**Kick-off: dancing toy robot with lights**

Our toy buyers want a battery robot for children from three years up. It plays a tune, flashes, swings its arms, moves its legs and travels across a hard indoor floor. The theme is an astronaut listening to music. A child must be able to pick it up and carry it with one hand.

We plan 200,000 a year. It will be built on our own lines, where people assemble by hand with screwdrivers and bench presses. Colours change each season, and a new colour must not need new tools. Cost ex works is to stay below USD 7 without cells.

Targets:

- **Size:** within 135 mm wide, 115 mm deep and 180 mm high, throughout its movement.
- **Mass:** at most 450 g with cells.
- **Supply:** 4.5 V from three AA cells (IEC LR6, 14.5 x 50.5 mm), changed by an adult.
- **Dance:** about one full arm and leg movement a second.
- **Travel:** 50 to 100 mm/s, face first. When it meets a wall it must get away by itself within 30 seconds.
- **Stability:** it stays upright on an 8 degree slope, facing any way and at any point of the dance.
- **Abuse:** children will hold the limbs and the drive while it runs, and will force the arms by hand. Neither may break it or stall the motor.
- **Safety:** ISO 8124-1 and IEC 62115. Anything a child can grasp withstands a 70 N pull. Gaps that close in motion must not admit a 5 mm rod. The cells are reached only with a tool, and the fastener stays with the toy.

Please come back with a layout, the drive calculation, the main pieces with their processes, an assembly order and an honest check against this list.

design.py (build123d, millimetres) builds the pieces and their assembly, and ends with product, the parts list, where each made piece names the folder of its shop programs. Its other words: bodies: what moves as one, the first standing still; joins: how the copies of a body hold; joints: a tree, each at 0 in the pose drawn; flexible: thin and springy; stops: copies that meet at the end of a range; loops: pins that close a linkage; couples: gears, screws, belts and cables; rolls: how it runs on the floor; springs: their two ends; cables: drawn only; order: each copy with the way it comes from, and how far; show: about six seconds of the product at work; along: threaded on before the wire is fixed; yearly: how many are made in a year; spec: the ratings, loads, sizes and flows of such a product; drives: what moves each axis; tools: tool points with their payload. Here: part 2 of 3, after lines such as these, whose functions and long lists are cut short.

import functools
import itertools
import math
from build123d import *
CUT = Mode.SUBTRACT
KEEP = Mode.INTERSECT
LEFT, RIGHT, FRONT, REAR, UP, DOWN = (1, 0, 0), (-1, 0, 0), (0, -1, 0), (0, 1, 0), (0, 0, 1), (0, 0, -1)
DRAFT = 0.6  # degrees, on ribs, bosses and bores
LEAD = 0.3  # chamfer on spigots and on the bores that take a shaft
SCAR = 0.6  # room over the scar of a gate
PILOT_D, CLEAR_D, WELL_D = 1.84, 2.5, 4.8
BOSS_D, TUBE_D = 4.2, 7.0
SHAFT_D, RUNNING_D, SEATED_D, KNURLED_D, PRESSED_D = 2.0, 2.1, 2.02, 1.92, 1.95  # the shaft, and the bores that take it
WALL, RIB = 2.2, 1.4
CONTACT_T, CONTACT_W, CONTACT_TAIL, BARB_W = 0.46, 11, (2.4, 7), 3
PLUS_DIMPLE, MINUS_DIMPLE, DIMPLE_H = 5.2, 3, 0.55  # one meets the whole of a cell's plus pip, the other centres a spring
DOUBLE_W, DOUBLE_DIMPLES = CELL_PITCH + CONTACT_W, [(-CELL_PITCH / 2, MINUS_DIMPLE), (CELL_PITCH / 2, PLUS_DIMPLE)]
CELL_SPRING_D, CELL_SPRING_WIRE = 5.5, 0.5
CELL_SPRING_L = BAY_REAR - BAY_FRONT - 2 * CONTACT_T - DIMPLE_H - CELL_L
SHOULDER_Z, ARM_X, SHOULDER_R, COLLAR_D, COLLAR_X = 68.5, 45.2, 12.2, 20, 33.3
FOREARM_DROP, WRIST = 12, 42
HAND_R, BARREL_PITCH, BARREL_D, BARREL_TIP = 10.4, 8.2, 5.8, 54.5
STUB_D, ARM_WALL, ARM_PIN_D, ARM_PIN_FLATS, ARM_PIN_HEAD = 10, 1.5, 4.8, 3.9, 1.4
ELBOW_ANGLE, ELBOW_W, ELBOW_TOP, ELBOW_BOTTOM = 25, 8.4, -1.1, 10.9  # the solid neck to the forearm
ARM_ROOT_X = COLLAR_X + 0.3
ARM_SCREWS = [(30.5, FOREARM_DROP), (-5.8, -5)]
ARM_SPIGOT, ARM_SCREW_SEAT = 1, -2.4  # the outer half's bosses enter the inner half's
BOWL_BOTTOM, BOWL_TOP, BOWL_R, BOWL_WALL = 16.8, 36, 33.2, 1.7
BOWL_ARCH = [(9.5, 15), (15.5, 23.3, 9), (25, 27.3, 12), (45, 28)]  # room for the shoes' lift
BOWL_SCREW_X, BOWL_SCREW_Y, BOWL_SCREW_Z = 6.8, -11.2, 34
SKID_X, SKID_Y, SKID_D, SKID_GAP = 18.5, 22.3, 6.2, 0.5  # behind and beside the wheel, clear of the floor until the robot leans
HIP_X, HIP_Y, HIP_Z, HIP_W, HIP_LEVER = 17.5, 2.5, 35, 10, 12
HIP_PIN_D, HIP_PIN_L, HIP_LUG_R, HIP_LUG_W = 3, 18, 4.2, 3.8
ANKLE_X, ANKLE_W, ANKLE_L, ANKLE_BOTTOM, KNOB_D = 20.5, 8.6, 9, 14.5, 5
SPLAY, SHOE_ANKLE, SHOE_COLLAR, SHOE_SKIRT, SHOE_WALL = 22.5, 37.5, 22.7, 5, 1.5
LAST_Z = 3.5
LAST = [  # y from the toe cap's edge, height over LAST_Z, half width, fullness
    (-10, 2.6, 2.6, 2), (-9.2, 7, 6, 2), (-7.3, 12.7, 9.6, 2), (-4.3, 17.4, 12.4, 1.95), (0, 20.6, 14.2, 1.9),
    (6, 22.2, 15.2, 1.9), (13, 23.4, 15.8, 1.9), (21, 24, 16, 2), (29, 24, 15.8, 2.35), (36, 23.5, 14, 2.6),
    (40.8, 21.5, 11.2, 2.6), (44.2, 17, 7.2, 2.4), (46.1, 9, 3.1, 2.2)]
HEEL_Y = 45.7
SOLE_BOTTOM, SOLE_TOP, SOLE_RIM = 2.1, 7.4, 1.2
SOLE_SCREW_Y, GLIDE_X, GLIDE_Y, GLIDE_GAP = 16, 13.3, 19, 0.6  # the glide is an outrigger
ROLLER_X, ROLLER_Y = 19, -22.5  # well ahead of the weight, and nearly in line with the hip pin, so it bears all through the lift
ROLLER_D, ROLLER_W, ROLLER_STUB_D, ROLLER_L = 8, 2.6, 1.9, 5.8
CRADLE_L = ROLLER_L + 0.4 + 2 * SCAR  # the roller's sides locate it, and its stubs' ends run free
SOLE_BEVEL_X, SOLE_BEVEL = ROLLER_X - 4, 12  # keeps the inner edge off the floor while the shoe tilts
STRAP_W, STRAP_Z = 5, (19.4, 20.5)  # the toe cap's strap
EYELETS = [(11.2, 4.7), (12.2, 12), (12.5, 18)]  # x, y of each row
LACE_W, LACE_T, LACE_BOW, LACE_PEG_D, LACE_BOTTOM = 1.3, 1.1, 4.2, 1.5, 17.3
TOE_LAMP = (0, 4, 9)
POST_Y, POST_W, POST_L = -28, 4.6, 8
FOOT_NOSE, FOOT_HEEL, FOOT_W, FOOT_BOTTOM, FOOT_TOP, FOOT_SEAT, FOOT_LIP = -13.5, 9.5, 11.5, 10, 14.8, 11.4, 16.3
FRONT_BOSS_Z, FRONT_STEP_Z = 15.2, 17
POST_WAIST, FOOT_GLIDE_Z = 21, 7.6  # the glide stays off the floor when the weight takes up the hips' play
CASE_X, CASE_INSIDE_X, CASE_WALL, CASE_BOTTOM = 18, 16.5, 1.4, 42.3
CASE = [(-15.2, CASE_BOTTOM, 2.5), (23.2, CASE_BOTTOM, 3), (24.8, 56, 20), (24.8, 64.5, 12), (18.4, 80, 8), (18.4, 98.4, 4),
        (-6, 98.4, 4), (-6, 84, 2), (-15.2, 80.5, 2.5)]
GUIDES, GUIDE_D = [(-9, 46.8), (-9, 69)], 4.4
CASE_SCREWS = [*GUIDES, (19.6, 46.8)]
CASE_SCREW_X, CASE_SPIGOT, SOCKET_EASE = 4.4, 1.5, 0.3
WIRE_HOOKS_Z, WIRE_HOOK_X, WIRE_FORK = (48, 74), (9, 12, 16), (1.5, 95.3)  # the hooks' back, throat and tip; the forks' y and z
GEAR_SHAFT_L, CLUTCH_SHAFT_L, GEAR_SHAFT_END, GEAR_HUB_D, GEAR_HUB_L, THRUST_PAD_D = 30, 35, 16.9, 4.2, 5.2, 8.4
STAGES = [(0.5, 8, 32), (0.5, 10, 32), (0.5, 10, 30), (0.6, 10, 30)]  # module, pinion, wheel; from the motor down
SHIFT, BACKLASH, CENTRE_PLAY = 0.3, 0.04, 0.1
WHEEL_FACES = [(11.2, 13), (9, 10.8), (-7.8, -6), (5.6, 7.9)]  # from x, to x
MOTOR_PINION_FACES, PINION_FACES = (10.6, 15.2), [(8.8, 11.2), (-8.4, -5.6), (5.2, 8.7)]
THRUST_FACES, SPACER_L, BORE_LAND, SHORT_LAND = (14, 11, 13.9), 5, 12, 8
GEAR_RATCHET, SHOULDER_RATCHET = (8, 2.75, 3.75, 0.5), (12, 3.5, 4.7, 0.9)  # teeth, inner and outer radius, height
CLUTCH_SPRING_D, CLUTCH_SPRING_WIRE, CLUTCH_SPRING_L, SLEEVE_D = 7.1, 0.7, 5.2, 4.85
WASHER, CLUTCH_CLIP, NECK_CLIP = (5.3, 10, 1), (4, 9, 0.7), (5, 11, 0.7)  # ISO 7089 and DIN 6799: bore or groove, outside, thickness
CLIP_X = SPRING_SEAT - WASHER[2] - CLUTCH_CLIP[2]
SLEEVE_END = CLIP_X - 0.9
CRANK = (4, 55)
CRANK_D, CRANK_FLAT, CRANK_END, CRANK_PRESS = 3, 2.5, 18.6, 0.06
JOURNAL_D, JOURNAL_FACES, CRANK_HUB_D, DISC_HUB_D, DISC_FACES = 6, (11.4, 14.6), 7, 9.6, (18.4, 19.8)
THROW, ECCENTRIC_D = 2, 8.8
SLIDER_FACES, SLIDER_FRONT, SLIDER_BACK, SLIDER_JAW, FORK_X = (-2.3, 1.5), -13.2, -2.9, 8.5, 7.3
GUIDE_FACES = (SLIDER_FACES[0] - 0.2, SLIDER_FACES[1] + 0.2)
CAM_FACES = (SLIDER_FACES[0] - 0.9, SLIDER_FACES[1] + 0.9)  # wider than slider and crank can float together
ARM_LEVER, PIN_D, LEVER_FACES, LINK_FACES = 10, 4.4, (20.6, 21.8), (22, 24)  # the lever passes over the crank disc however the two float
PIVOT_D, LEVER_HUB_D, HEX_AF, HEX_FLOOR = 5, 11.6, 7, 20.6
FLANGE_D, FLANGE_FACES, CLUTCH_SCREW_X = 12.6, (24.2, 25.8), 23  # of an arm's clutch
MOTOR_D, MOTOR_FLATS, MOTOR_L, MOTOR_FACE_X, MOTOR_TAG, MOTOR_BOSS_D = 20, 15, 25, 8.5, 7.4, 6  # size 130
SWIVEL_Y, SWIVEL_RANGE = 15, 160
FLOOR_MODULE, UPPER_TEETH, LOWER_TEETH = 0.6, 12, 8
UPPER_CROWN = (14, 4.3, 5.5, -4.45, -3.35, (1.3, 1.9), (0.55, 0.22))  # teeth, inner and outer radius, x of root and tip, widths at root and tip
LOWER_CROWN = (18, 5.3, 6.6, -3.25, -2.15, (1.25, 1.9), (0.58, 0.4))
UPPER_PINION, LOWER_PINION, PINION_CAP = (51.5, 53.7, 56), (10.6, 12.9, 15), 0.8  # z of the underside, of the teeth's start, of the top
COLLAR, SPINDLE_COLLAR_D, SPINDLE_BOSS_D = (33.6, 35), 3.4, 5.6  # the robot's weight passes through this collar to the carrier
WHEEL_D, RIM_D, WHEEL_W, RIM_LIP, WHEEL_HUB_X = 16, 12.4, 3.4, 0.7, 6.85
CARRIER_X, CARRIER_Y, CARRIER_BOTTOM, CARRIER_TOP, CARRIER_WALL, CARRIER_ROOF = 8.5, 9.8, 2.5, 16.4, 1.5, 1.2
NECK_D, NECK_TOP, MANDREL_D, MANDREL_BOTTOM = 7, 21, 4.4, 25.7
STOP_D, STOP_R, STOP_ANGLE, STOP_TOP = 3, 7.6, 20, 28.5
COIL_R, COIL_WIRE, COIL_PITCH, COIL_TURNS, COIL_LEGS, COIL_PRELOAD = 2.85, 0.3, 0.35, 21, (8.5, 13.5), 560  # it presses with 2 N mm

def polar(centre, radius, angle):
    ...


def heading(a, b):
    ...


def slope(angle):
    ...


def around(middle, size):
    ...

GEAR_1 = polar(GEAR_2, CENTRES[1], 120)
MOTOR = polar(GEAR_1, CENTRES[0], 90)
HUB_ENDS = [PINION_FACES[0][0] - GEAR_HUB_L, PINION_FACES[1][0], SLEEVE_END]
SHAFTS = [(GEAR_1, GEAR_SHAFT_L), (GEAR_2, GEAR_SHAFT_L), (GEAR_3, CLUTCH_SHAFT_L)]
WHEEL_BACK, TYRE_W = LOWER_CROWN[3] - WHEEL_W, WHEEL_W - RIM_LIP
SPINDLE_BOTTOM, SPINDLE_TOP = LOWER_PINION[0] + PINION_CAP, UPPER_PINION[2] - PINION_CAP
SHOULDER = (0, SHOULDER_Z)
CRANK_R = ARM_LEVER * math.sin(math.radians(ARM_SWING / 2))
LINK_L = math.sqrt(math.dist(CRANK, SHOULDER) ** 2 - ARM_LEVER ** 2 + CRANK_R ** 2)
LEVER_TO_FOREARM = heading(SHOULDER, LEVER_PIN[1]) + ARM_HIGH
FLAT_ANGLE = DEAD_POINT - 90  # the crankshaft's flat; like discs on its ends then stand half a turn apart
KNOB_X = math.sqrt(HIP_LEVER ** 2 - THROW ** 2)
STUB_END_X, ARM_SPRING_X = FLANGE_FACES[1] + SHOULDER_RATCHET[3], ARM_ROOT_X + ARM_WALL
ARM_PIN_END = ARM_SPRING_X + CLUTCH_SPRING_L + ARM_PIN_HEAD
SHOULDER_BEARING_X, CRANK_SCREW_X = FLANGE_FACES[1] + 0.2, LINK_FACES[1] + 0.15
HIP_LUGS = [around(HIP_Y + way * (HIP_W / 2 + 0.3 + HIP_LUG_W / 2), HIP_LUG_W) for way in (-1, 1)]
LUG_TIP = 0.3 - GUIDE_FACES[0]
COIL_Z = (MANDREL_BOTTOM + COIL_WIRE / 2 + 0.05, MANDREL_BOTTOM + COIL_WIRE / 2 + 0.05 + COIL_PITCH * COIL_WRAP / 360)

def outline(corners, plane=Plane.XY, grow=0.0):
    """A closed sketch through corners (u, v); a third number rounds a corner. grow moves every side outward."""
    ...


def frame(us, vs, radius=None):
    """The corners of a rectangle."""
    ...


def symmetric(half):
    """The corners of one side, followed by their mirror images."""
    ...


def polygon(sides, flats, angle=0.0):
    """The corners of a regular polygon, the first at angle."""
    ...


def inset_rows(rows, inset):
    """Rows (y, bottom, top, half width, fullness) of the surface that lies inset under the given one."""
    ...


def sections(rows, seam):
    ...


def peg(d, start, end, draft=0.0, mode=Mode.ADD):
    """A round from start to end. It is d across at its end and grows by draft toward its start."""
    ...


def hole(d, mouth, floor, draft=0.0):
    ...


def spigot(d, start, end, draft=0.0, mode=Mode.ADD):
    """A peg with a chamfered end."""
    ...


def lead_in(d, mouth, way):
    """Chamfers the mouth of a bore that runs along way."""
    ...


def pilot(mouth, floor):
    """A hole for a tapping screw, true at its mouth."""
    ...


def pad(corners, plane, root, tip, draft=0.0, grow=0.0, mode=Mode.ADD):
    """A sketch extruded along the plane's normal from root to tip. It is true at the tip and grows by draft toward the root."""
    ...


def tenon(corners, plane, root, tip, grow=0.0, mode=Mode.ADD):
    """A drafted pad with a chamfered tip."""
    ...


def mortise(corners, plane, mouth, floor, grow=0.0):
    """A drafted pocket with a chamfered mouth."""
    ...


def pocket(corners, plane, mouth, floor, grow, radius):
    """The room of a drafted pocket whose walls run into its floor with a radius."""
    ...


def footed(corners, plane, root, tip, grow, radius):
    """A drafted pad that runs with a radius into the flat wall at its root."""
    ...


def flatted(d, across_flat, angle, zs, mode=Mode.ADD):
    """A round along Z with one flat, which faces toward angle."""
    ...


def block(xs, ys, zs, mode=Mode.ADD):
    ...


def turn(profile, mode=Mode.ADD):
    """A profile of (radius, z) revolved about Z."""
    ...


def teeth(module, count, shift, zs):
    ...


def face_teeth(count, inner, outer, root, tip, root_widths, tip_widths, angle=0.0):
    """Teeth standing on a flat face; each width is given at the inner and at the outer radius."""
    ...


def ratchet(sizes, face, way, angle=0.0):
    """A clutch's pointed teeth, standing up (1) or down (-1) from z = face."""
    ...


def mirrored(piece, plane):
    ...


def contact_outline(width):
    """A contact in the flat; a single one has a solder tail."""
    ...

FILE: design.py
def contact(width, dimples):
    with BuildPart() as plate:
        pad(contact_outline(width), Plane.XY, 0, CONTACT_T)
        for x, d in dimples:
            peg(d, (x, 0, 0), (x, 0, -DIMPLE_H), 45)
            hole(d, (x, 0, CONTACT_T), (x, 0, CONTACT_T - DIMPLE_H), 45)
    return plate.part


def make_plus_contact():
    return contact(CONTACT_W, [(0, PLUS_DIMPLE)])


def make_minus_contact():
    return contact(CONTACT_W, [(0, MINUS_DIMPLE)])


def make_double_contact():
    return contact(DOUBLE_W, DOUBLE_DIMPLES)


def coil(outer, wire, length):
    with BuildPart() as spring:
        turn(frame((outer / 2 - wire, outer / 2), (0, length)))
    return spring.part


def make_cell_spring():
    return coil(CELL_SPRING_D, CELL_SPRING_WIRE, CELL_SPRING_L)


# ================================================================ arms; Z is the shoulder's axis, outward from the seam, and X runs along the forearm
FOREARM = Plane((0, FOREARM_DROP, 0), (0, 1, 0), (0, 0, -1))
FOREARM_AXIS = Axis((0, FOREARM_DROP, 0), (1, 0, 0))
FLANGE = (WRIST - 2.9, WRIST - 1.7)


@functools.cache
def arm_skin(wall=0.0):
    """Shoulder barrel, upper arm and forearm, or the room that lies wall under them."""
    inner = ARM_ROOT_X - ARM_X
    forearm = [(0, 10.8 + wall), (6.6 - wall * 0.7, 11.6 + wall, 2), (11.7 - wall, 24, 30)]
    if wall:
        forearm += [(12.7 - wall, 36), (12.7 - wall, WRIST + 1), (0, WRIST + 1)]
    else:
        forearm += [(12.75, 35.6), (12.4, 36), (12.75, 36.4), (12.5, 40.3, 5), (11.6, WRIST - 0.2), (HAND_R, WRIST), (0, WRIST)]
    with BuildPart() as skin:
        turn([(0, inner + wall), (SHOULDER_R - 0.5 - wall, inner + wall, 0.8), (SHOULDER_R - wall, 0), (SHOULDER_R - 1 - wall, 7.7 - wall, 3), (0, 8.3 - wall)])
        revolve(outline(forearm, FOREARM), FOREARM_AXIS)
        if not wall:
            flank = [(ELBOW_W / 2, ELBOW_TOP + 0.1, 3.8), (ELBOW_W / 2, ELBOW_BOTTOM - 0.1, 2)]
            neck = Plane((0, 0, 0), (0, 0, -1), polar((0, 0), 1, ELBOW_ANGLE))
            pad([(0, ELBOW_TOP), *flank, (0, ELBOW_BOTTOM), *symmetric(flank)[2:]], neck, 0, 21)
    return skin.part


def arm_half(side):
    """The outer (1) or inner (-1) half."""
    with BuildPart() as room:
        add(arm_skin(ARM_WALL))
        for lip in (((HAND_R - 0.9, FLANGE[0] - 1.2), (HAND_R - 0.9, FLANGE[0] - 0.05), (13, FLANGE[0] - 0.15), (13, FLANGE[0] - 1.5)),
                    ((HAND_R + 0.1, FLANGE[1] + 0.15), (HAND_R + 0.1, WRIST + 2), (13, WRIST + 2), (13, FLANGE[1] - 0.1))):
            revolve(outline(lip, FOREARM), FOREARM_AXIS, mode=CUT)
        for x, y in ARM_SCREWS:
            peg(BOSS_D if side > 0 else TUBE_D, (x, y, side * 14), (x, y, 0), DRAFT, CUT)
        if side > 0:
            block((FLANGE[0] - 0.5, FLANGE[1] + 0.5), around(FOREARM_DROP, 2), (HAND_R + 0.1, 14), CUT)  # keys the hand
    with BuildPart() as half:
        add(arm_skin())
        block((-20, 50), (-20, 30), (0, -side * 20), CUT)
        add(room.part, mode=CUT)
    return half.part


@functools.cache
def make_left_outer_arm():
    with BuildPart() as arm:
        add(arm_half(1))
        for x, y in ARM_SCREWS:
            spigot(BOSS_D, (x, y, 0), (x, y, -ARM_SPIGOT))
            pilot((x, y, -ARM_SPIGOT), (x, y, 6.2))
        pad(frame(around(0, 4.4), around(0, 1)), Plane.XY, 7.2, ARM_PIN_END + 0.3 - ARM_X, DRAFT)  # backs the pin while the clutch is screwed on
    return arm.part


@functools.cache
def make_left_inner_arm():
    """Its hollow stub ends in the teeth of the shoulder's clutch, and a ribbed sleeve round the spring braces the stub"""
    root, end, brace = ARM_ROOT_X - ARM_X, STUB_END_X - ARM_X, heading((0, 0), ARM_SCREWS[1])
    with BuildPart() as arm:
        add(arm_half(-1))
        peg(STUB_D - 0.15, (0, 0, root + 0.5), (0, 0, end), DRAFT)
        peg(STUB_D + 0.6, (0, 0, root + 1), (0, 0, -2), DRAFT)
        for angle in (90, 180, 270):  # the screw's tube is the fourth rib
            pad(frame((STUB_D / 2 - 0.3, SHOULDER_R - 1.2), around(0, 1)), Plane.XY.rotated((0, 0, brace + angle)), root + 1, -2.2, DRAFT)
        hole(CLUTCH_SPRING_D + 0.7, (0, 0, 0), (0, 0, root + ARM_WALL), DRAFT)
        hole(ARM_PIN_D + 0.2, (0, 0, root + 2), (0, 0, end), DRAFT)
        ratchet(SHOULDER_RATCHET, end, -1, LEVER_TO_FOREARM + 180 / SHOULDER_RATCHET[0])
        for x, y in ARM_SCREWS:
            hole(BOSS_D + 0.1, (x, y, 1), (x, y, -ARM_SPIGOT - 0.05))
            hole(WELL_D, (x, y, -14), (x, y, ARM_SCREW_SEAT), DRAFT)
            hole(CLEAR_D, (x, y, ARM_SCREW_SEAT), (x, y, 1))
    return arm.part


def make_right_outer_arm():
    return mirrored(make_left_outer_arm(), Plane.XZ)


def make_right_inner_arm():
    return mirrored(make_left_inner_arm(), Plane.XZ)


def make_hand():
    """Z runs along the forearm, from the shoulder."""
    barrels = [(x, y) for x in around(0, BARREL_PITCH) for y in around(0, BARREL_PITCH)]
    with BuildPart() as hand:
        turn([(0, FLANGE[0]), (HAND_R + 0.7, FLANGE[0]), (HAND_R + 0.7, FLANGE[1]), (HAND_R, FLANGE[1]), (HAND_R - 0.2, WRIST + 8.3, 8.2), (0, WRIST + 8.3)])
        for x, y in barrels:
            peg(BARREL_D - 0.2, (x, y, WRIST + 1), (x, y, BARREL_TIP - 1.8), 1)
            peg(BARREL_D - 1.2, (x, y, BARREL_TIP - 1.8), (x, y, BARREL_TIP), 3)
        turn([(0, FLANGE[0] - 1), (HAND_R - 1.3, FLANGE[0] - 1), (HAND_R - 1.6, WRIST + 6.9, 6.8), (0, WRIST + 6.9)], CUT)
        for x, y in barrels:
            hole(2.6, (x, y, WRIST), (x, y, BARREL_TIP - 2.6), 1)
            hole(2.4, (x, y, BARREL_TIP + 1), (x, y, BARREL_TIP - 1.4), 2)
        block((HAND_R, HAND_R + 2), (-1.1, 1.1), (FLANGE[0] - 1, FLANGE[1]), CUT)
        block((-HAND_R - 2, SCAR - HAND_R - 0.8), (-5, 5), (FLANGE[0] - 1, FLANGE[1]), CUT)  # a flat for the gate
    return hand.part


def make_arm_lever():
    """It turns on the gearbox's pivot, under its link, and the arm plugs into its hexagon. Z is the distance from the middle of the body"""
    inner, outer = LEVER_FACES
    with BuildPart() as lever:
        with BuildSketch(Plane.XY.offset(inner)):
            with Locations((ARM_LEVER / 2, 0)):
                SlotCenterToCenter(ARM_LEVER, 6.4)
        extrude(amount=outer - inner)
        for end in (CASE_X + 0.2, LINK_FACES[1]):
            peg(LEVER_HUB_D - 2 * abs(end - HEX_FLOOR) * slope(DRAFT), (0, 0, HEX_FLOOR), (0, 0, end), DRAFT)
        spigot(PIN_D, (ARM_LEVER, 0, outer), (ARM_LEVER, 0, LINK_FACES[1] + 0.3))
        hole(2.2, (ARM_LEVER, 0, inner), (ARM_LEVER, 0, LINK_FACES[1] - 1), 1)
        mortise(polygon(6, HEX_AF, 30), Plane.XY, LINK_FACES[1], HEX_FLOOR)
        hole(PIVOT_D + 0.2, (0, 0, CASE_X), (0, 0, HEX_FLOOR))
        lead_in(PIVOT_D + 0.2, (0, 0, CASE_X + 0.2), UP)
    return lever.part


def make_arm_clutch():
    """Screwed to the arm's pin inside the shell, it holds the arm in; turning the arm from outside lets its hexagon find the lever"""
    inner, outer = FLANGE_FACES
    with BuildPart() as clutch:
        peg(FLANGE_D, (0, 0, inner), (0, 0, outer))
        tenon(polygon(6, HEX_AF - 0.15, 30), Plane.XY, inner, HEX_FLOOR + 0.3)
        ratchet(SHOULDER_RATCHET, outer, 1)
        with BuildSketch(Plane.XY.offset(CLUTCH_SCREW_X + 1)):
            Circle(ARM_PIN_D / 2 + 0.05)
            Rectangle(ARM_PIN_FLATS + 0.1, 8, mode=KEEP)
        extrude(amount=3, mode=CUT)
        hole(WELL_D - 0.2, (0, 0, HEX_FLOOR), (0, 0, CLUTCH_SCREW_X), DRAFT)
        hole(CLEAR_D, (0, 0, CLUTCH_SCREW_X), (0, 0, outer))
    return clutch.part


def make_arm_pin():
    """It passes through the stub to the clutch, which the spring under its head draws shut"""
    tip, head = CLUTCH_SCREW_X + 1, ARM_PIN_END - ARM_PIN_HEAD
    with BuildPart() as pin:
        peg(7.4, (0, 0, ARM_PIN_END), (0, 0, head))
        spigot(ARM_PIN_D - 0.15, (0, 0, head), (0, 0, tip), DRAFT)
        for side in (1, -1):
            block((side * ARM_PIN_FLATS / 2, side * 4), (-4, 4), (0, FLANGE_FACES[1] + 0.2), CUT)
        pilot((0, 0, tip), (0, 0, tip + 8))
        hole(2, (0, 0, ARM_PIN_END), (0, 0, tip + 9.5), 1.5)
    return pin.part


def make_arm_link():
    """It joins a crank pin to an arm's lever"""
    with BuildPart() as link:
        with BuildSketch():
            with Locations((0, 0), (LINK_L, 0)):
                Circle(3.6)
            with Locations((LINK_L / 2, 0)):
                Rectangle(LINK_L, 4.4)
            with Locations((0, 0), (LINK_L, 0)):
                Circle((PIN_D + 0.2) / 2, mode=CUT)
        extrude(amount=LINK_FACES[1] - LINK_FACES[0])
    return link.part


# ================================================================ hips, legs and shoes
POST = frame(around(0, POST_W), (-POST_W / 2, POST_L - POST_W / 2), 2)  # the section of the foot's post, about its screw
AT_POST = Plane((0, POST_Y, 0))
ANKLE = frame(around(0, ANKLE_W), around(0, ANKLE_L))


@functools.cache
def bowl_skin(wall=0.0):
    """The hip bowl with its arches over the shoes and its two skids, or the room that lies wall under it."""
    top = BOWL_TOP + bool(wall)
    with BuildPart() as skin:
        turn([(0, BOWL_BOTTOM + wall), (26.5 - wall * 0.5, BOWL_BOTTOM + wall, 9 - wall), (32.6 - wall, 25 + wall * 0.3, 14 - wall), (BOWL_R - wall, top), (0, top)])
        for side in (1, -1):
            pad([(side * x, *rest) for x, *rest in [*BOWL_ARCH, (45, 5), (BOWL_ARCH[0][0], 5)]], Plane.XZ, -40, 40, grow=wall, mode=CUT)
        rims = skin.edges().filter_by(GeomType.BSPLINE) + skin.faces().sort_by(Axis.Z)[0].edges().filter_by(Axis.Y)
        fillet(rims, 1.5 * BOWL_WALL - wall)  # the arches run into the bowl with a radius, so that shoes and laces pass clear
        for side in (1, -1):
            foot = SKID_GAP + wall + 0.8
            peg(SKID_D - 2 * wall, (side * SKID_X, SKID_Y, BOWL_TOP - 1), (side * SKID_X, SKID_Y, foot), 1)
            peg(SKID_D - 2 * wall - 1.6, (side * SKID_X, SKID_Y, foot), (side * SKID_X, SKID_Y, foot - 0.8), 45)
    return skin.part


def make_hip_bowl():
    """One moulding."""
    front, rear, tip = HIP_LUGS[0][0] - 0.15, HIP_LUGS[1][1] + 0.15, HIP_X + HIP_LUG_R + 0.1
    with BuildPart() as room:
        add(bowl_skin(BOWL_WALL))
        pad(POST, AT_POST, BOWL_BOTTOM, 25, DRAFT, 1.5, CUT)
        peg(NECK_D + 3, (0, SWIVEL_Y, BOWL_BOTTOM), (0, SWIVEL_Y, NECK_TOP), DRAFT, CUT)
        # the centring spring's upper leg bears on this rib
        tenon(frame(around(-COIL_R - (COIL_WIRE + RIB) / 2, RIB), (SWIVEL_Y + COIL_LEGS[1] - 2.5, BOWL_R)), Plane.XY, BOWL_BOTTOM, COIL_Z[1] + 2.5, mode=CUT)
        for side in (1, -1):
            peg(TUBE_D, (side * BOWL_SCREW_X, BOWL_SCREW_Y, BOWL_BOTTOM), (side * BOWL_SCREW_X, BOWL_SCREW_Y, BOWL_SCREW_Z), DRAFT, CUT)
            # ribs close round the gearbox's hip lugs locate the bowl, and keep the hip pins in
            corner = [(HIP_X - 2.5, rear), (tip, rear), (tip, rear - 3), (tip + RIB, rear - 3), (tip + RIB, rear + RIB), (HIP_X - 2.5, rear + RIB)]
            for rib in (corner, frame((HIP_X - 3.5, HIP_X + 1), (front - RIB, front))):
                tenon([(side * x, y) for x, y in rib], Plane.XY, BOWL_BOTTOM, BOWL_TOP, mode=CUT)
    with BuildPart() as bowl:
        add(bowl_skin())
        # the stepped front boss, which guides the foot's post and keeps it from turning
        tenon(POST, AT_POST, FRONT_STEP_Z + 1, FRONT_BOSS_Z, 1.3)
        tenon(POST, AT_POST, 28, FRONT_STEP_Z, 2.15)
        add(room.part, mode=CUT)
        for mouth in (BOWL_TOP, FRONT_BOSS_Z - 1):
            pad(POST, AT_POST, mouth, POST_WAIST, DRAFT, 0.12, CUT)
        hole(NECK_D + 0.15, (0, SWIVEL_Y, BOWL_BOTTOM - 1), (0, SWIVEL_Y, NECK_TOP + 1), DRAFT)
        lead_in(NECK_D + 0.25, (0, SWIVEL_Y, BOWL_BOTTOM), UP)
        add(stop_slot(), mode=CUT)
        for side in (1, -1):
            hole(WELL_D, (side * BOWL_SCREW_X, BOWL_SCREW_Y, BOWL_BOTTOM - 1), (side * BOWL_SCREW_X, BOWL_SCREW_Y, BOWL_SCREW_Z - 1.8), DRAFT)
            hole(CLEAR_D, (side * BOWL_SCREW_X, BOWL_SCREW_Y, BOWL_BOTTOM), (side * BOWL_SCREW_X, BOWL_SCREW_Y, BOWL_TOP))
            pad(leg_opening(side), Plane.XY, BOWL_BOTTOM - 1, BOWL_TOP - 5, mode=CUT)
    return bowl.part


def leg_opening(side):
    """Outboard of the ankle it passes the toe lamp's plug."""
    return frame((side * (ANKLE_X - ANKLE_W / 2 - 0.6), side * 30), around(HIP_Y, HIP_W + 1.2), 1.2)


def stop_slot():
    """The carrier's stop peg runs in it, and meets its ends."""
    play = 0.2
    short = math.degrees(play / STOP_R)
    ends = [polar((0, SWIVEL_Y), STOP_R, STOP_ANGLE + angle) for angle in (short, SWIVEL_RANGE / 2, SWIVEL_RANGE - short)]
    with BuildPart() as slot:
        with BuildSketch(Plane.XY.offset(BOWL_BOTTOM - 1)):
            SlotArc(Edge.make_three_point_arc(*ends), STOP_D + 2 * play)
        extrude(amount=STOP_TOP - BOWL_BOTTOM)
    return slot.part


def make_leg():
    """The origin is on the hip pin, which lies along Y, and X points outward. Lever and ankle are I sections"""
    knob, ankle, shoe, end = (-KNOB_X, THROW), ANKLE_X - HIP_X, SHOE_COLLAR - HIP_Z, ANKLE_BOTTOM - HIP_Z
    lift, (inner, outer) = heading((0, 0), knob), around(ankle, ANKLE_W)
    along = Plane.XZ.rotated((0, -lift, 0))  # its x runs along the lever
    thigh = [(inner, shoe), (outer, shoe), (outer, -1, 4), (2.6, 3.2), (inner, 3.2)]
    tongue = [(inner, shoe), (inner, end + 0.5), (inner + 0.5, end), (outer - 0.5, end), (outer, end + 0.5), (outer, shoe)]
    with BuildPart() as leg:
        for way in (1, -1):
            peg(8.9, (0, 0, 0), (0, -way * HIP_W / 2, 0), DRAFT)
            peg(KNOB_D - 0.08, (knob[0], 0, knob[1]), (knob[0], -way * 4.4, knob[1]), DRAFT)
            pad([(0, 3.5), (0, -3.5), (HIP_LEVER, -1.8), (HIP_LEVER, 1.8)], along, 0, way * 4, DRAFT)
            pad(thigh, Plane.XZ, 0, way * HIP_W / 2, DRAFT, -HIP_W / 2 * slope(DRAFT))
            pad(tongue, Plane.XZ, 0, way * ANKLE_L / 2, DRAFT, -ANKLE_L / 2 * slope(DRAFT))
        block((inner + 0.1, outer - 0.1), around(0, ANKLE_L), around(shoe, 1))
        for way in (1, -1):
            for d, x, z in ((1.8, *knob), (2.2, ankle + 1.4, -0.9)):
                hole(d, (x, way * 6, z), (x, way, z), 1)
            pad([(4.6, 1.2, 0.4), (4.6, -1.2, 0.4), (8.8, -0.65, 0.4), (8.8, 0.65, 0.4)], along, way * 5, way * 1.3, 1, mode=CUT)
            pad(frame(around(ankle, 3), (end - 1, -3.6), 0.6), Plane.XZ, way * 6, way * 2.1, 1, mode=CUT)  # the front one takes the toe lamp's leads
            lead_in(HIP_PIN_D + 0.1, (0, way * HIP_W / 2, 0), (0, -way, 0))
        hole(HIP_PIN_D + 0.1, (0, -HIP_W, 0), (0, HIP_W, 0))
        pilot((ankle, 0, end), (ankle, 0, end + 8))
    return leg.part


def last_rows(inset):
    return inset_rows([(y, LAST_Z - high, LAST_Z + high, half, fullness) for y, high, half, fullness in LAST], inset)


@functools.cache
def last(inset=0.0):
    """The shoe's form; Y runs from the toe cap's edge to the heel."""
    with BuildPart() as skin:
        loft(sections(last_rows(inset), 270))
    return skin.part


@functools.cache
def upper(inset=0.0):
    """The left shoe's form, scooped out where it lies and lifts under the hip bowl."""
    floor, from_body = SHOE_COLLAR - inset, shoe_place(1).inverse()
    with BuildPart() as scoop:
        turn([(0, floor), (30.3 + inset, floor), (35 + inset, 32 - inset), (0, 32 - inset)])
        pad([(10.3, 32), (22, 15), (60, 15), (60, 34), (10.3, 34)], Plane(shoe_place(1) * Plane.YZ.location), -30, 30, grow=inset, mode=KEEP)
        pad([(5, 8.5), (14.8, 21), (17.8, SHOE_COLLAR + 0.8), (5, SHOE_COLLAR + 0.8)], Plane.XZ, -30, 30, grow=inset)
    with BuildPart() as skin:
        add(last(inset))
        add(from_body * scoop.part, mode=CUT)
        block((-20, 20), (-20, 60), (-30, SHOE_SKIRT - inset), CUT)
        pad([(HEEL_Y, 0), (HEEL_Y - 0.6, 25), (55, 25), (55, 0)], Plane.YZ, -20, 20, grow=inset, mode=CUT)
    return skin.part


def toe_end(gap):
    """All that lies ahead of the toe cap's edge, which leans forward."""
    return [(0.5 + gap, 0), (-2.5 + gap, 30), (-20, 30), (-20, 0)]


def lace_crossings():
    return [(a[1] + b[1]) / 2 - LACE_BOW for a, b in zip(EYELETS, EYELETS[1:])]


def in_left_shoe(x, y, plane=Plane.XY):
    """A plane of the body, moved to (x, y), as the splayed left shoe sees it."""
    return Plane(shoe_place(1).inverse() * Pos(x, y, 0) * plane.location)


@functools.cache
def make_left_shoe():
    ankle, roller = in_left_shoe(ANKLE_X, HIP_Y), in_left_shoe(ROLLER_X, ROLLER_Y)
    with BuildPart() as room:
        add(upper(SHOE_WALL))
        fillet(room.edges().filter_by(GeomType.BSPLINE).filter_by_position(Axis.Z, SHOE_COLLAR - SHOE_WALL - 0.1, 30), SHOE_WALL / 2)
        add(footed([(*corner, 0.2) for corner in ANKLE], ankle, SHOE_COLLAR - SHOE_WALL, ANKLE_BOTTOM, 1.7, SHOE_WALL / 2), mode=CUT)
        peg(BOSS_D, (0, SOLE_SCREW_Y, 30), (0, SOLE_SCREW_Y, ANKLE_BOTTOM), DRAFT, CUT)
        for x in around(0, STRAP_W - 1.2):  # these hold the toe cap's strap down
            pad(frame(around(x, 1), (0.5, SOLE_SCREW_Y - 3.5)), Plane.XY, 30, STRAP_Z[1] + 0.05, DRAFT, mode=CUT)
        # a bridge over the roller bears on its stubs
        pad(frame((-6, ROLLER_L / 2 + 0.2), around(0, RIB)), roller, 30, SHOE_SKIRT - 1, DRAFT, mode=CUT)
        pad(frame(around(0, ROLLER_W + 0.4), around(0, 3)), roller, SHOE_SKIRT - 1, ROLLER_D + 0.5, DRAFT)
    with BuildPart() as shoe:
        add(upper())
        pad(toe_end(0.05), Plane.YZ, -20, 20, mode=CUT)
        add(room.part, mode=CUT)
        # the ankle's socket is turned to give the shoe its splay, and passes the toe lamp's plug
        pad(ANKLE, ankle, SHOE_COLLAR + 1, ANKLE_BOTTOM - 1, DRAFT, 0.02, CUT)
        pilot((0, SOLE_SCREW_Y, ANKLE_BOTTOM), (0, SOLE_SCREW_Y, ANKLE_BOTTOM + 8))
        for y in lace_crossings():
            hole(LACE_PEG_D + 0.1, (0, y, 30), (0, y, 20))
    return shoe.part


def make_right_shoe():
    return mirrored(make_left_shoe(), Plane.YZ)


def make_toe_cap():
    with BuildPart() as room:
        add(last(SHOE_WALL))
        block(around(0, STRAP_W), (-8, 0), (STRAP_Z[0], 25), CUT)
    with BuildPart() as cap:
        add(last())
        pad(toe_end(-0.05), Plane.YZ, -20, 20, mode=KEEP)
        block((-20, 20), (-20, 5), (-30, SHOE_SKIRT), CUT)
        add(room.part, mode=CUT)
        # a strap whose eye lies round the shoe's screw boss
        block(around(0, STRAP_W), (-2.5, SOLE_SCREW_Y), STRAP_Z)
        peg(BOSS_D + 3.6, (0, SOLE_SCREW_Y, STRAP_Z[0]), (0, SOLE_SCREW_Y, STRAP_Z[1]))
        hole(BOSS_D + 0.25, (0, SOLE_SCREW_Y, STRAP_Z[0]), (0, SOLE_SCREW_Y, STRAP_Z[1]))
    return cap.part


def make_laces():
    first = EYELETS[0]
    runs = [(first, first), *zip(EYELETS, EYELETS[1:]), *zip(EYELETS[1:], EYELETS)]
    with BuildPart() as laces:
        with BuildSketch(Plane.XY.offset(LACE_BOTTOM)):
            for (x0, y0), (x1, y1) in runs:
                SlotArc(Edge.make_three_point_arc((-x0, y0), (0, (y0 + y1) / 2 - LACE_BOW), (x1, y1)), LACE_W)
            with Locations([(side * x, y) for x, y in EYELETS for side in (1, -1)]):
                Circle(1.05)
        extrude(amount=20)
        add(last(-LACE_T - 0.03), mode=KEEP)
        add(last(-0.03), mode=CUT)
        for y, z in zip(lace_crossings(), (25.8, 27.1)):
            peg(LACE_PEG_D, (0, y, z), (0, y, z - 2.4))
    return laces.part


def tread(grow, z):
    """The shoe's plan, grown all round."""
    rows = last_rows(-grow)
    side = [(half, y, z) for y, _, _, half, _ in rows]
    points = [*side, *[(-x, y, z) for x, y, z in reversed(side)]]
    return Face(Wire([Edge.make_spline(points, periodic=True)]))


def under_bevel(rise=0.0):
    """Cuts away what lies under the bevel of the sole's inner edge, raised by rise."""
    run, edge = 12, SOLE_BOTTOM + rise
    pad([(2, edge - 2 * slope(SOLE_BEVEL)), (-run, edge + run * slope(SOLE_BEVEL)), (-run, 0), (2, 0)], in_left_shoe(SOLE_BEVEL_X, 0, Plane.XZ), -20, 50, mode=CUT)


@functools.cache
def make_left_sole():
    """A tray whose welt takes the shoe and toe cap."""
    floor, roller = SOLE_BOTTOM + 1.5, in_left_shoe(ROLLER_X, ROLLER_Y)
    _, lamp_y, lamp_z = TOE_LAMP
    seat = (ROLLER_D - ROLLER_STUB_D) / 2 - 0.05
    with BuildPart() as tray:
        loft([tread(-1.25, floor), tread(-1.15, SHOE_SKIRT + 1)], ruled=True)
        under_bevel(floor - SOLE_BOTTOM)
        pad(frame((-6, CRADLE_L / 2 + 1.1), around(0, 4.6)), roller, floor - 1, ROLLER_D / 2 + 0.4, mode=CUT)  # clear of the shoe's bridge
    with BuildPart() as sole:
        loft([tread(SOLE_RIM - 1, SOLE_BOTTOM), tread(SOLE_RIM - 0.1, SOLE_BOTTOM + 1), tread(SOLE_RIM, SOLE_TOP)], ruled=True)
        loft([tread(0.1, SHOE_SKIRT), tread(0.22, SOLE_TOP + 1)], ruled=True, mode=CUT)
        add(tray.part, mode=CUT)
        under_bevel()
        pad(frame(around(0, ROLLER_W + 0.4), around(0, ROLLER_D + 0.6)), roller, 0, SHOE_SKIRT, mode=CUT)
        cradle = symmetric([(ROLLER_STUB_D / 2 + 0.1, SHOE_SKIRT), (ROLLER_STUB_D / 2 + 0.1, seat, 0.9)])
        pad(cradle, in_left_shoe(ROLLER_X, ROLLER_Y, Plane.YZ), *around(0, CRADLE_L), mode=CUT)
        for y in (SOLE_SCREW_Y, SHOE_ANKLE):
            peg(TUBE_D - 0.2, (0, y, floor), (0, y, ANKLE_BOTTOM - 3), DRAFT)
            peg(4.4, (0, y, ANKLE_BOTTOM - 3), (0, y, ANKLE_BOTTOM), 1)
            hole(WELL_D, (0, y, 0), (0, y, ANKLE_BOTTOM - 4.2), DRAFT)
            hole(CLEAR_D - 0.1, (0, y, ANKLE_BOTTOM), (0, y, ANKLE_BOTTOM - 4.5), DRAFT)
        pad(frame((-3, 3), (lamp_y - 2.5, lamp_y - 1.1)), Plane.XY, floor, lamp_z, DRAFT)
        hole(3.06, (0, lamp_y - 4, lamp_z), (0, lamp_y, lamp_z))
        peg(2.4, (GLIDE_X, GLIDE_Y, SOLE_BOTTOM), (GLIDE_X, GLIDE_Y, GLIDE_GAP), 25)
    return sole.part


def make_right_sole():
    return mirrored(make_left_sole(), Plane.YZ)


def make_roller():
    """An idler in each sole"""
    stub, rim, face, end = ROLLER_STUB_D / 2, ROLLER_D / 2, ROLLER_W / 2, ROLLER_L / 2
    half = [(0, end), (stub - 0.2, end), (stub, end - 0.2), (stub, face), (rim, face, 1.1)]
    with BuildPart() as roller:
        turn([*half, *[(radius, -z, *rest) for radius, z, *rest in reversed(half)]])
    return roller.part


def make_foot():
    """The origin is under the post's screw."""
    plan = [(-FOOT_W / 2, FOOT_NOSE, 5.5), (FOOT_W / 2, FOOT_NOSE, 5.5), (FOOT_W / 2 - 0.5, FOOT_HEEL, 3), (0.5 - FOOT_W / 2, FOOT_HEEL, 3)]
    with BuildPart() as foot:
        pad(plan, Plane.XY, FOOT_BOTTOM, FOOT_TOP, 2, -0.2)
        fillet(foot.edges().group_by(Axis.Z)[-1], 2.2)
        tenon(frame(around(0, 6), (FOOT_HEEL - 2.1, FOOT_HEEL - 0.5), 0.7), Plane.XY, FOOT_TOP - 1.6, FOOT_LIP)  # the heel's lip
        pad(plan, Plane.XY, FOOT_BOTTOM - 1, FOOT_TOP - 1.7, 8, -2.1, CUT)
        pad(POST, Plane.XY, FOOT_TOP - 1, FOOT_BOTTOM, DRAFT, 1.5)
        pad(frame(around(0, 2.8), around(5.3, 3.4), 1.2), Plane.XY, FOOT_BOTTOM + 0.5, FOOT_GLIDE_Z, 2)  # a glide that catches a pitch forward
        pad(POST, Plane.XY, FOOT_TOP + 1, FOOT_SEAT, DRAFT, 0.03, CUT)
        hole(CLEAR_D, (0, 0, FOOT_BOTTOM), (0, 0, FOOT_TOP))
        hole(1.4, (0, FOOT_NOSE + 2.4, FOOT_TOP + 1), (0, FOOT_NOSE + 2.4, FOOT_TOP - 0.8))
    return foot.part

# ================================================================ gearbox
@functools.cache
def case_half():
    """What both halves of the gearbox have, built on the left."""
    y, z = MOTOR
    wall, front = CASE_INSIDE_X + 0.5, CASE[0][0]
    with BuildPart() as case:
        loft([outline(CASE, Plane.YZ.offset(x), grow) for x, grow in ((0, 0), (CASE_X - 0.7, -0.19), (CASE_X, -0.9))], ruled=True)
        add(pocket(CASE, Plane.YZ, -1, CASE_INSIDE_X, -0.2 - CASE_WALL, CASE_WALL / 2), mode=CUT)
        # the crank's bearing, sunk to make room for the crank disc's hub
        face, floor = JOURNAL_FACES[0] + 0.2, JOURNAL_FACES[1] - 0.4
        peg(DISC_HUB_D + 3.2, (wall, *CRANK), (floor - CASE_WALL, *CRANK), DRAFT)
        peg(JOURNAL_D + 3, (floor, *CRANK), (face, *CRANK), DRAFT)
        hole(DISC_HUB_D + 0.5, (CASE_X + 1, *CRANK), (floor, *CRANK), DRAFT)
        hole(JOURNAL_D + 0.2, (floor, *CRANK), (face, *CRANK))
        lead_in(JOURNAL_D + 0.2, (face, *CRANK), LEFT)
        # the arm lever's pivot
        spigot(PIVOT_D, (wall, *SHOULDER), (HEX_FLOOR, *SHOULDER))
        hole(PIVOT_D - 2.6, (0, *SHOULDER), (HEX_FLOOR - 1.2, *SHOULDER), DRAFT)
        # ribs on the motor's flanks and upper flat
        for way in (1, -1):
            for rise in (-4.3, 4.3):
                pad(frame((y + way * 7.4, y + way * 11.2), around(z + rise, 1.2)), Plane.YZ, wall, 0, DRAFT)
            pad(frame(around(y + way * 5, 1.2), (z + MOTOR_FLATS / 2 + 0.25, z + 8.8)), Plane.YZ, wall, 0, DRAFT)
        # webs tie the slider's guides to the front wall
        for guide, level in GUIDES:
            pad(frame((front + 0.8, guide - 2.8), around(level, 1.2)), Plane.YZ, wall, LUG_TIP + 0.5, DRAFT)
        # the spindle's bearings: a shelf under its upper pinion, and a boss that stands on its collar
        pad(frame((SWIVEL_Y - 1.8, 23.6), (UPPER_PINION[0] - 1.8, UPPER_PINION[0] - 0.2)), Plane.YZ, wall, 0, DRAFT)
        with BuildPart():
            peg(SPINDLE_BOSS_D, (0, SWIVEL_Y, CASE_BOTTOM + 1), (0, SWIVEL_Y, COLLAR[1]))
            block((-5, 0), around(SWIVEL_Y, 10), (30, 50), CUT)
        hole(RUNNING_D, (0, SWIVEL_Y, COLLAR[1]), (0, SWIVEL_Y, UPPER_PINION[0]))
        # the way out for the slider and its forks
        block((-1, -GUIDE_FACES[0]), (SLIDER_FRONT - 0.3, SLIDER_JAW + 0.3), (CASE_BOTTOM - 1, CASE_BOTTOM + 3), CUT)
        pad(frame(around(HIP_Y, HIP_W), (CASE_BOTTOM - 1, CASE_BOTTOM + 3)), Plane.YZ, -1, FORK_X + 0.5, DRAFT, mode=CUT)
        # lugs for the hip pin and for the bowl's screw
        tip, low, high = HIP_X + HIP_LUG_R, *around(HIP_Z, 2 * HIP_LUG_R)
        lug = [(LUG_TIP, CASE_BOTTOM + 1), (LUG_TIP, low - 0.3), (tip, low, 4), (tip, high - 0.6, 4), (CASE_X - 0.6, CASE_BOTTOM + 1)]
        for ys in HIP_LUGS:
            with BuildPart():
                pad(frame(ys, (25, 50)), Plane.YZ, 0, tip + 0.5, DRAFT)
                pad(lug, Plane.XZ, -20, 20, mode=KEEP)
                pad(frame(around(sum(ys) / 2, 1.4), (low + 1.4, CASE_BOTTOM - 0.5)), Plane.YZ, 0, HIP_X - 6, DRAFT, mode=CUT)
        hole(HIP_PIN_D + 0.02, (HIP_X, HIP_Y + HIP_PIN_L, HIP_Z), (HIP_X, HIP_Y - HIP_PIN_L, HIP_Z))
        pad(frame(around(BOWL_SCREW_Y, BOSS_D), (BOWL_SCREW_Z, CASE_BOTTOM + 1)), Plane.YZ, LUG_TIP, BOWL_SCREW_X + 2.4, DRAFT)
        pilot((BOWL_SCREW_X, BOWL_SCREW_Y, BOWL_SCREW_Z - 0.2), (BOWL_SCREW_X, BOWL_SCREW_Y, CASE_BOTTOM))
        # hooks and a fork keep the leads away from the linkage and from the shells' bosses
        back, throat, mouth = WIRE_HOOK_X
        for level in WIRE_HOOKS_Z:
            with BuildPart():
                pad(frame((front - 2.4, front + 0.8), around(level, 2.8)), Plane.YZ, back, mouth, DRAFT)
                pad(frame((front - 1.1, front + 2), around(level, 5)), Plane.YZ, mouth + 1, throat, DRAFT, mode=CUT)
        for level in around(WIRE_FORK[1], 2.6):
            tenon(frame(around(WIRE_FORK[0], 3), around(level, 1.2)), Plane.YZ, wall, CASE_X + 5.2)
    return case.part


def motor_room(start, end):
    """The motor's can with play, from x = start to end."""
    with BuildPart() as room:
        peg(MOTOR_D + 0.2, (start, *MOTOR), (end, *MOTOR), 0.3)
        block((-30, 30), around(MOTOR[0], 30), around(MOTOR[1], MOTOR_FLATS), KEEP)
    return room.part


def make_left_case():
    saddle = MOTOR_FACE_X + 0.1
    with BuildPart() as case:
        add(case_half())
        add(motor_room(-1, saddle), mode=CUT)
        with BuildPart():  # a saddle reaches round the pinion to the motor's front boss, and is open toward the first gear
            peg(MOTOR_BOSS_D + 2.8, (CASE_INSIDE_X + 0.5, *MOTOR), (saddle, *MOTOR), DRAFT)
            hole(MOTOR_BOSS_D - 0.1, (saddle, *MOTOR), (CASE_INSIDE_X + 0.5, *MOTOR), DRAFT)
            lead_in(MOTOR_BOSS_D + 0.08, (saddle, *MOTOR), LEFT)
            hole(STAGES[0][0] * STAGES[0][2] + 1.5, (saddle, *GEAR_1), (CASE_INSIDE_X + 0.5, *GEAR_1), DRAFT)
        hole(3, (CASE_X + 1, *MOTOR), (0, *MOTOR))
        for (centre, _), face in zip(SHAFTS, THRUST_FACES):
            peg(GEAR_HUB_D - 0.1, (CASE_INSIDE_X, *centre), (face, *centre), DRAFT)
            hole(SEATED_D, (face, *centre), (GEAR_SHAFT_END + 0.05, *centre))
            hole(SEATED_D + 0.04, (face, *centre), (GEAR_SHAFT_END - 2, *centre), DRAFT)
            lead_in(SEATED_D + 0.1, (face, *centre), LEFT)
        for centre in CASE_SCREWS:
            peg(TUBE_D - 0.2, (CASE_INSIDE_X + 0.5, *centre), (GUIDE_FACES[1], *centre), DRAFT)
            hole(WELL_D - 0.2, (CASE_X + 1, *centre), (CASE_SCREW_X, *centre), DRAFT)
            hole(CLEAR_D, (0, *centre), (CASE_X, *centre))
        # sockets for the other half's spigots: the upper one locates, the rear one is a slot toward it, and the third is clear all round
        (clear, locating, slotted), floor = CASE_SCREWS, GUIDE_FACES[1] + CASE_SPIGOT
        hole(GUIDE_D, (0, *locating), (floor, *locating), DRAFT)
        hole(GUIDE_D + SOCKET_EASE, (0, *clear), (floor, *clear), DRAFT)
        with BuildSketch(Plane.YZ.offset(floor)):
            with Locations(slotted):
                SlotCenterToCenter(SOCKET_EASE, GUIDE_D, rotation=heading(slotted, locating))
        extrude(amount=-floor, taper=-DRAFT, mode=CUT)
    return case.part


def make_right_case():
    seat, tip = -GUIDE_FACES[0], -GUIDE_FACES[1] - CASE_SPIGOT
    with BuildPart() as case:
        add(case_half())
        add(motor_room(-1, CASE_INSIDE_X), mode=CUT)
        hole(10.1, (CASE_X + 1, *MOTOR), (0, *MOTOR))
        for way in (1, -1):
            block((CASE_INSIDE_X - 1, CASE_X + 1), around(MOTOR[0] + way * MOTOR_TAG, 1.6), around(MOTOR[1], 3), CUT)
        for (centre, length), end in zip(SHAFTS, HUB_ENDS):
            face, floor = 0.1 - end, length - GEAR_SHAFT_END + 0.05
            peg(GEAR_HUB_D + 0.1, (CASE_INSIDE_X, *centre), (face, *centre), DRAFT)
            if floor > CASE_INSIDE_X:
                peg(GEAR_HUB_D + 0.4, (CASE_X, *centre), (floor + 1.2, *centre), DRAFT)
            else:
                hole(SHAFT_D, (CASE_X + 1, *centre), (floor + 1.2, *centre), DRAFT)
                hole(SEATED_D + 0.04, (face, *centre), (floor - 2.5, *centre), DRAFT)
            hole(SEATED_D, (face, *centre), (floor, *centre))
        for centre in CASE_SCREWS:
            peg(TUBE_D - 0.2, (CASE_INSIDE_X + 0.5, *centre), (seat, *centre), DRAFT)
            spigot(GUIDE_D - 0.07, (seat, *centre), (tip, *centre), DRAFT)
            hole(WELL_D - 0.2, (CASE_X + 1, *centre), (7.5, *centre), DRAFT)
            pilot((tip, *centre), (6.3, *centre))
        mirror(about=Plane.YZ, mode=Mode.REPLACE)
    return case.part


# Gears, clutch and cranks: Z is the robot's x.
def make_first_gear():
    (module, _, count), (next_module, pinion, _) = STAGES[:2]
    face, end = WHEEL_FACES[0][1], HUB_ENDS[0]
    with BuildPart() as gear:
        teeth(module, count, -SHIFT, WHEEL_FACES[0])
        teeth(next_module, pinion, SHIFT, PINION_FACES[0])
        peg(GEAR_HUB_D - 0.3, (0, 0, end + GEAR_HUB_L), (0, 0, end), DRAFT)
        peg(THRUST_PAD_D, (0, 0, face), (0, 0, face + 0.8))  # its middle runs on the case's boss, and its free rim takes the gate
        hole(RUNNING_D, (0, 0, end), (0, 0, CASE_X))
        hole(RUNNING_D + 0.04, (0, 0, end), (0, 0, end + GEAR_HUB_L), DRAFT)
    return gear.part


def long_bore(zs, land=BORE_LAND):
    """A running bore with a land in its middle, and draft and a lead-in toward each end."""
    hole(RUNNING_D, (0, 0, zs[0]), (0, 0, zs[1]))
    for end, edge, way in zip(zs, around(sum(zs) / 2, land), (UP, DOWN)):
        hole(RUNNING_D + 0.02, (0, 0, end), (0, 0, edge), DRAFT)
        lead_in(RUNNING_D + 0.16, (0, 0, end), way)


def make_second_gear():
    (module, _, count), (next_module, pinion, _) = STAGES[1:3]
    with BuildPart() as gear:
        teeth(module, count, -SHIFT, WHEEL_FACES[1])
        teeth(next_module, pinion, SHIFT, PINION_FACES[1])
        peg(next_module * (pinion + 2.4), (0, 0, WHEEL_FACES[1][0]), (0, 0, PINION_FACES[1][1]), DRAFT)
        long_bore((HUB_ENDS[1], WHEEL_FACES[1][1]))
    return gear.part


def make_clutch_gear():
    """It turns and slides on the third gear's sleeve, and drives it through the clutch's teeth."""
    module, _, count = STAGES[2]
    with BuildPart() as gear:
        teeth(module, count, -SHIFT, WHEEL_FACES[2])
        ratchet(GEAR_RATCHET, WHEEL_FACES[2][1], 1)
        hole(SLEEVE_D + 0.4, (0, 0, WHEEL_FACES[2][0]), (0, 0, 0))
    return gear.part


def make_third_gear():
    """Behind the clutch: its crown drives the floor wheel, and its pinion the crank."""
    module, pinion, _ = STAGES[3]
    _, _, rim, root, *_ = UPPER_CROWN
    face = WHEEL_FACES[2][1] + GEAR_RATCHET[3]
    with BuildPart() as gear:
        peg(2 * rim + 0.4, (0, 0, face), (0, 0, root), 1)
        face_teeth(*UPPER_CROWN)
        ratchet(GEAR_RATCHET, face, -1, 180 / GEAR_RATCHET[0])
        spigot(SLEEVE_D, (0, 0, face), (0, 0, SLEEVE_END), DRAFT)
        turn(frame((CLUTCH_CLIP[0] / 2, SLEEVE_D), (CLIP_X, CLIP_X + CLUTCH_CLIP[2] + 0.1)), CUT)
        peg(module * (pinion + 2.35), (0, 0, root), (0, 0, PINION_FACES[2][0]), DRAFT)
        teeth(module, pinion, SHIFT, PINION_FACES[2])
        long_bore((SLEEVE_END, PINION_FACES[2][1]), SHORT_LAND)
    return gear.part


def make_motor_pinion():
    module, count, _ = STAGES[0]
    with BuildPart() as pinion:
        teeth(module, count, SHIFT, MOTOR_PINION_FACES)
        hole(PRESSED_D, (0, 0, 0), (0, 0, CASE_X))
        lead_in(PRESSED_D, (0, 0, MOTOR_PINION_FACES[0]), UP)
    return pinion.part


def crank_hub(face, side, flat):
    """From z = face outward: a hub, the journal that runs in the case, and the bore that is pressed on the crankshaft.

    Discs, gear and eccentric butt on one another, so the shaft only keys them.
    """
    shoulder, end = (side * x for x in JOURNAL_FACES)
    peg(CRANK_HUB_D, (0, 0, face), (0, 0, shoulder), DRAFT)
    spigot(JOURNAL_D, (0, 0, shoulder), (0, 0, end))
    flatted(CRANK_D - CRANK_PRESS, CRANK_FLAT - CRANK_PRESS, flat, (-CRANK_END, CRANK_END), CUT)
    lead_in(CRANK_D - CRANK_PRESS, (0, 0, CAM_FACES[1]), (0, 0, side))


def make_output_gear():
    module, _, count = STAGES[3]
    with BuildPart() as gear:
        teeth(module, count, -SHIFT, WHEEL_FACES[3])
        peg(CRANK_HUB_D, (0, 0, WHEEL_FACES[3][0]), (0, 0, CAM_FACES[1]), DRAFT)
        crank_hub(WHEEL_FACES[3][1], 1, 0)
    return gear.part


def make_clutch_spring():
    return coil(CLUTCH_SPRING_D, CLUTCH_SPRING_WIRE, CLUTCH_SPRING_L)


def make_eccentric():
    with BuildPart() as eccentric:
        spigot(ECCENTRIC_D - 0.1, (THROW, 0, CAM_FACES[0]), (THROW, 0, CAM_FACES[1]), DRAFT)
        crank_hub(CAM_FACES[0], -1, FLAT_ANGLE - 90)
        hole(2, (THROW + 1.9, 0, CAM_FACES[1]), (THROW + 1.9, 0, CAM_FACES[0] + 1.4), 1)
    return eccentric.part


def make_crank_disc():
    hub, (back, face), land = JOURNAL_FACES[1], DISC_FACES, LINK_FACES[0] - 0.2
    with BuildPart() as disc:
        spigot(DISC_HUB_D - 0.1, (0, 0, back), (0, 0, hub), DRAFT)
        peg(12.6, (0, 0, back), (0, 0, face))
        peg(PIN_D + 2, (CRANK_R, 0, face), (CRANK_R, 0, land))
        spigot(PIN_D, (CRANK_R, 0, land), (CRANK_R, 0, CRANK_SCREW_X))
        flatted(CRANK_D - CRANK_PRESS, CRANK_FLAT - CRANK_PRESS, 90, (hub, CRANK_END + 0.3), CUT)
        lead_in(CRANK_D - CRANK_PRESS, (0, 0, hub), UP)
        pilot((CRANK_R, 0, CRANK_SCREW_X), (CRANK_R, 0, CRANK_SCREW_X - 7))
    return disc.part


def crankshaft_profile():
    """The round before its flat, with a point at each end."""
    radius, point = CRANK_D / 2, LEAD
    return [(0, -CRANK_END), (radius - point, -CRANK_END), (radius, point - CRANK_END), (radius, CRANK_END - point), (radius - point, CRANK_END), (0, CRANK_END)]


def make_crankshaft():
    with BuildPart() as shaft:
        turn(crankshaft_profile())
        block((CRANK_FLAT - CRANK_D / 2, CRANK_D), around(0, CRANK_D), (-CRANK_END, CRANK_END), CUT)
    return shaft.part


def make_slider():
    """Yoke, guide slots, hip forks and the foot's post, at the top of the stroke."""
    cam, knob = CRANK[1] + THROW, HIP_Z + THROW
    yoke, fork, prong = around(cam, ECCENTRIC_D + 0.2), around(knob, KNOB_D + 0.2), 5
    front, back, jaw, top = SLIDER_FRONT, SLIDER_BACK, SLIDER_JAW, GUIDES[1][1] + 2 * THROW + 4
    arm, heel = (HIP_Z - 5.7, HIP_Z + 0.5), POST_Y + POST_L / 2
    plate = [(front, top, 2), (front, arm[1], 2), (heel, arm[1]), (heel, arm[0]), (heel + 4.5, arm[0], 3), (front + 2, arm[0] - 6, 4), (jaw, fork[0] - prong - 1, 1),
             (jaw, yoke[0], 0.5), (back, yoke[0], 2), (back, yoke[1], 2), (jaw, yoke[1], 0.5), (jaw, yoke[1] + 3, 1), (back, yoke[1] + 10, 3), (back, top, 2)]
    with BuildPart() as slider:
        pad(plate, Plane.YZ, *SLIDER_FACES)
        with BuildSketch(Plane.YZ):
            with Locations([(y, z + THROW) for y, z in GUIDES]):
                SlotCenterToCenter(2 * THROW + 0.2, GUIDE_D + 0.2, rotation=90)
        extrude(amount=5, both=True, mode=CUT)
        for (side, face), (way, edge) in itertools.product(zip((-1, 1), SLIDER_FACES), zip((-1, 1), fork)):
            # a prong and its three gussets: middle, width, start, and depth at root and tip
            for y, width, start, root, tip in ((HIP_Y, HIP_W - 0.4, 0, 2.2, 2), *[(HIP_Y + k * 3.7, 1.6, 1, prong, 2.2) for k in (-1, 0, 1)]):
                loft([outline(frame(around(y, width), (edge + way * start, edge + way * root)), Plane.YZ.offset(face)),
                      outline(frame(around(y, width - 0.14), (edge + way * (start + 0.06), edge + way * tip)), Plane.YZ.offset(side * FORK_X))], ruled=True)
        pad(POST, AT_POST, arm[1], FOOT_SEAT + LEAD)
        pad(POST, AT_POST, FOOT_SEAT + LEAD, FOOT_SEAT, 45, -LEAD)
        for side in (1, -1):
            pad(frame(around(POST_Y + (POST_L - POST_W) / 2, 2.6), (POST_WAIST + 1.5, arm[1] - 1.8), 1), Plane.YZ, side * 4, side * 1.5, 2, mode=CUT)
        pilot((0, POST_Y, FOOT_SEAT), (0, POST_Y, FOOT_SEAT + 9.5))
    return slider.part


# ================================================================ floor drive
def floor_pinion(count, levels, hub_d, mouth, floor):
    """It is pressed on the spindle's knurl until the floor of its blind bore meets the spindle's end."""
    bottom, start, top = levels
    with BuildPart() as pinion:
        teeth(FLOOR_MODULE, count, SHIFT, (start, top))
        peg(hub_d, (0, 0, start), (0, 0, bottom))
        hole(KNURLED_D, (0, 0, mouth), (0, 0, floor))
        lead_in(KNURLED_D, (0, 0, mouth), UP if floor > mouth else DOWN)
    return pinion.part


def make_upper_pinion():
    return floor_pinion(UPPER_TEETH, UPPER_PINION, 4.4, UPPER_PINION[0], SPINDLE_TOP)


def make_lower_pinion():
    return floor_pinion(LOWER_TEETH, LOWER_PINION, 3.6, LOWER_PINION[2], SPINDLE_BOTTOM)


def dowel(d, length):
    with BuildPart() as shaft:
        peg(d, (0, 0, 0), (0, 0, length))
        chamfer(shaft.edges().filter_by(GeomType.CIRCLE), d / 10)
    return shaft.part


def spindle_profile():
    """While the lower pinion is pressed on, the collar bears on the gearbox."""
    radius, collar, point = SHAFT_D / 2, SPINDLE_COLLAR_D / 2, 0.2
    return [(0, SPINDLE_BOTTOM), (radius - point, SPINDLE_BOTTOM), (radius, SPINDLE_BOTTOM + point), (radius, COLLAR[0]), (collar, COLLAR[0]),
            (collar, COLLAR[1]), (radius, COLLAR[1]), (radius, SPINDLE_TOP - point), (radius - point, SPINDLE_TOP), (0, SPINDLE_TOP)]


def make_spindle():
    with BuildPart() as spindle:
        turn(spindle_profile())
    return spindle.part


def axle_profile():
    """It stands still: the knurl under its head holds it in the carrier's wall."""
    radius, head, point, tip = SHAFT_D / 2, 1.7, 0.2, 0.1 - CARRIER_X
    return [(0, tip), (radius - point, tip), (radius, tip + point), (radius, CARRIER_X), (head, CARRIER_X), (head, CARRIER_X + 0.8), (0, CARRIER_X + 0.8)]


def make_axle():
    with BuildPart() as axle:
        turn(axle_profile())
    return axle.part


def make_wheel():
    """Wheel and crown in one; the tyre is shut in between the rim's lip and the carrier."""
    rim, bore, back, face = RIM_D / 2, RUNNING_D / 2, WHEEL_BACK, WHEEL_BACK + WHEEL_W
    with BuildPart() as wheel:
        turn([(0, -WHEEL_HUB_X), (2.2, -WHEEL_HUB_X), (2.3, face - 1.4), (rim - 1.3, face - 1.4), (rim - 1.2, back), (rim - 0.3, back), (rim, back + 0.3),
              (rim, face - RIM_LIP), (rim + RIM_LIP, face - RIM_LIP), (rim + RIM_LIP, face), (bore + 1.05, face), (bore + 0.93, WHEEL_HUB_X), (0, WHEEL_HUB_X)])
        face_teeth(*LOWER_CROWN)
        long_bore((-WHEEL_HUB_X, WHEEL_HUB_X))
    return wheel.part


def make_tyre():
    bore = RIM_D - 0.3  # it is stretched over the rim
    with BuildPart() as tyre:
        turn([(bore / 2, 0), (WHEEL_D / 2, 0, 0.8), (WHEEL_D / 2, TYRE_W, 0.8), (bore / 2, TYRE_W)])
    return tyre.part


def tyre_window():
    return frame((WHEEL_BACK - 0.25, WHEEL_BACK + WHEEL_W + 0.25), around(0, 9))
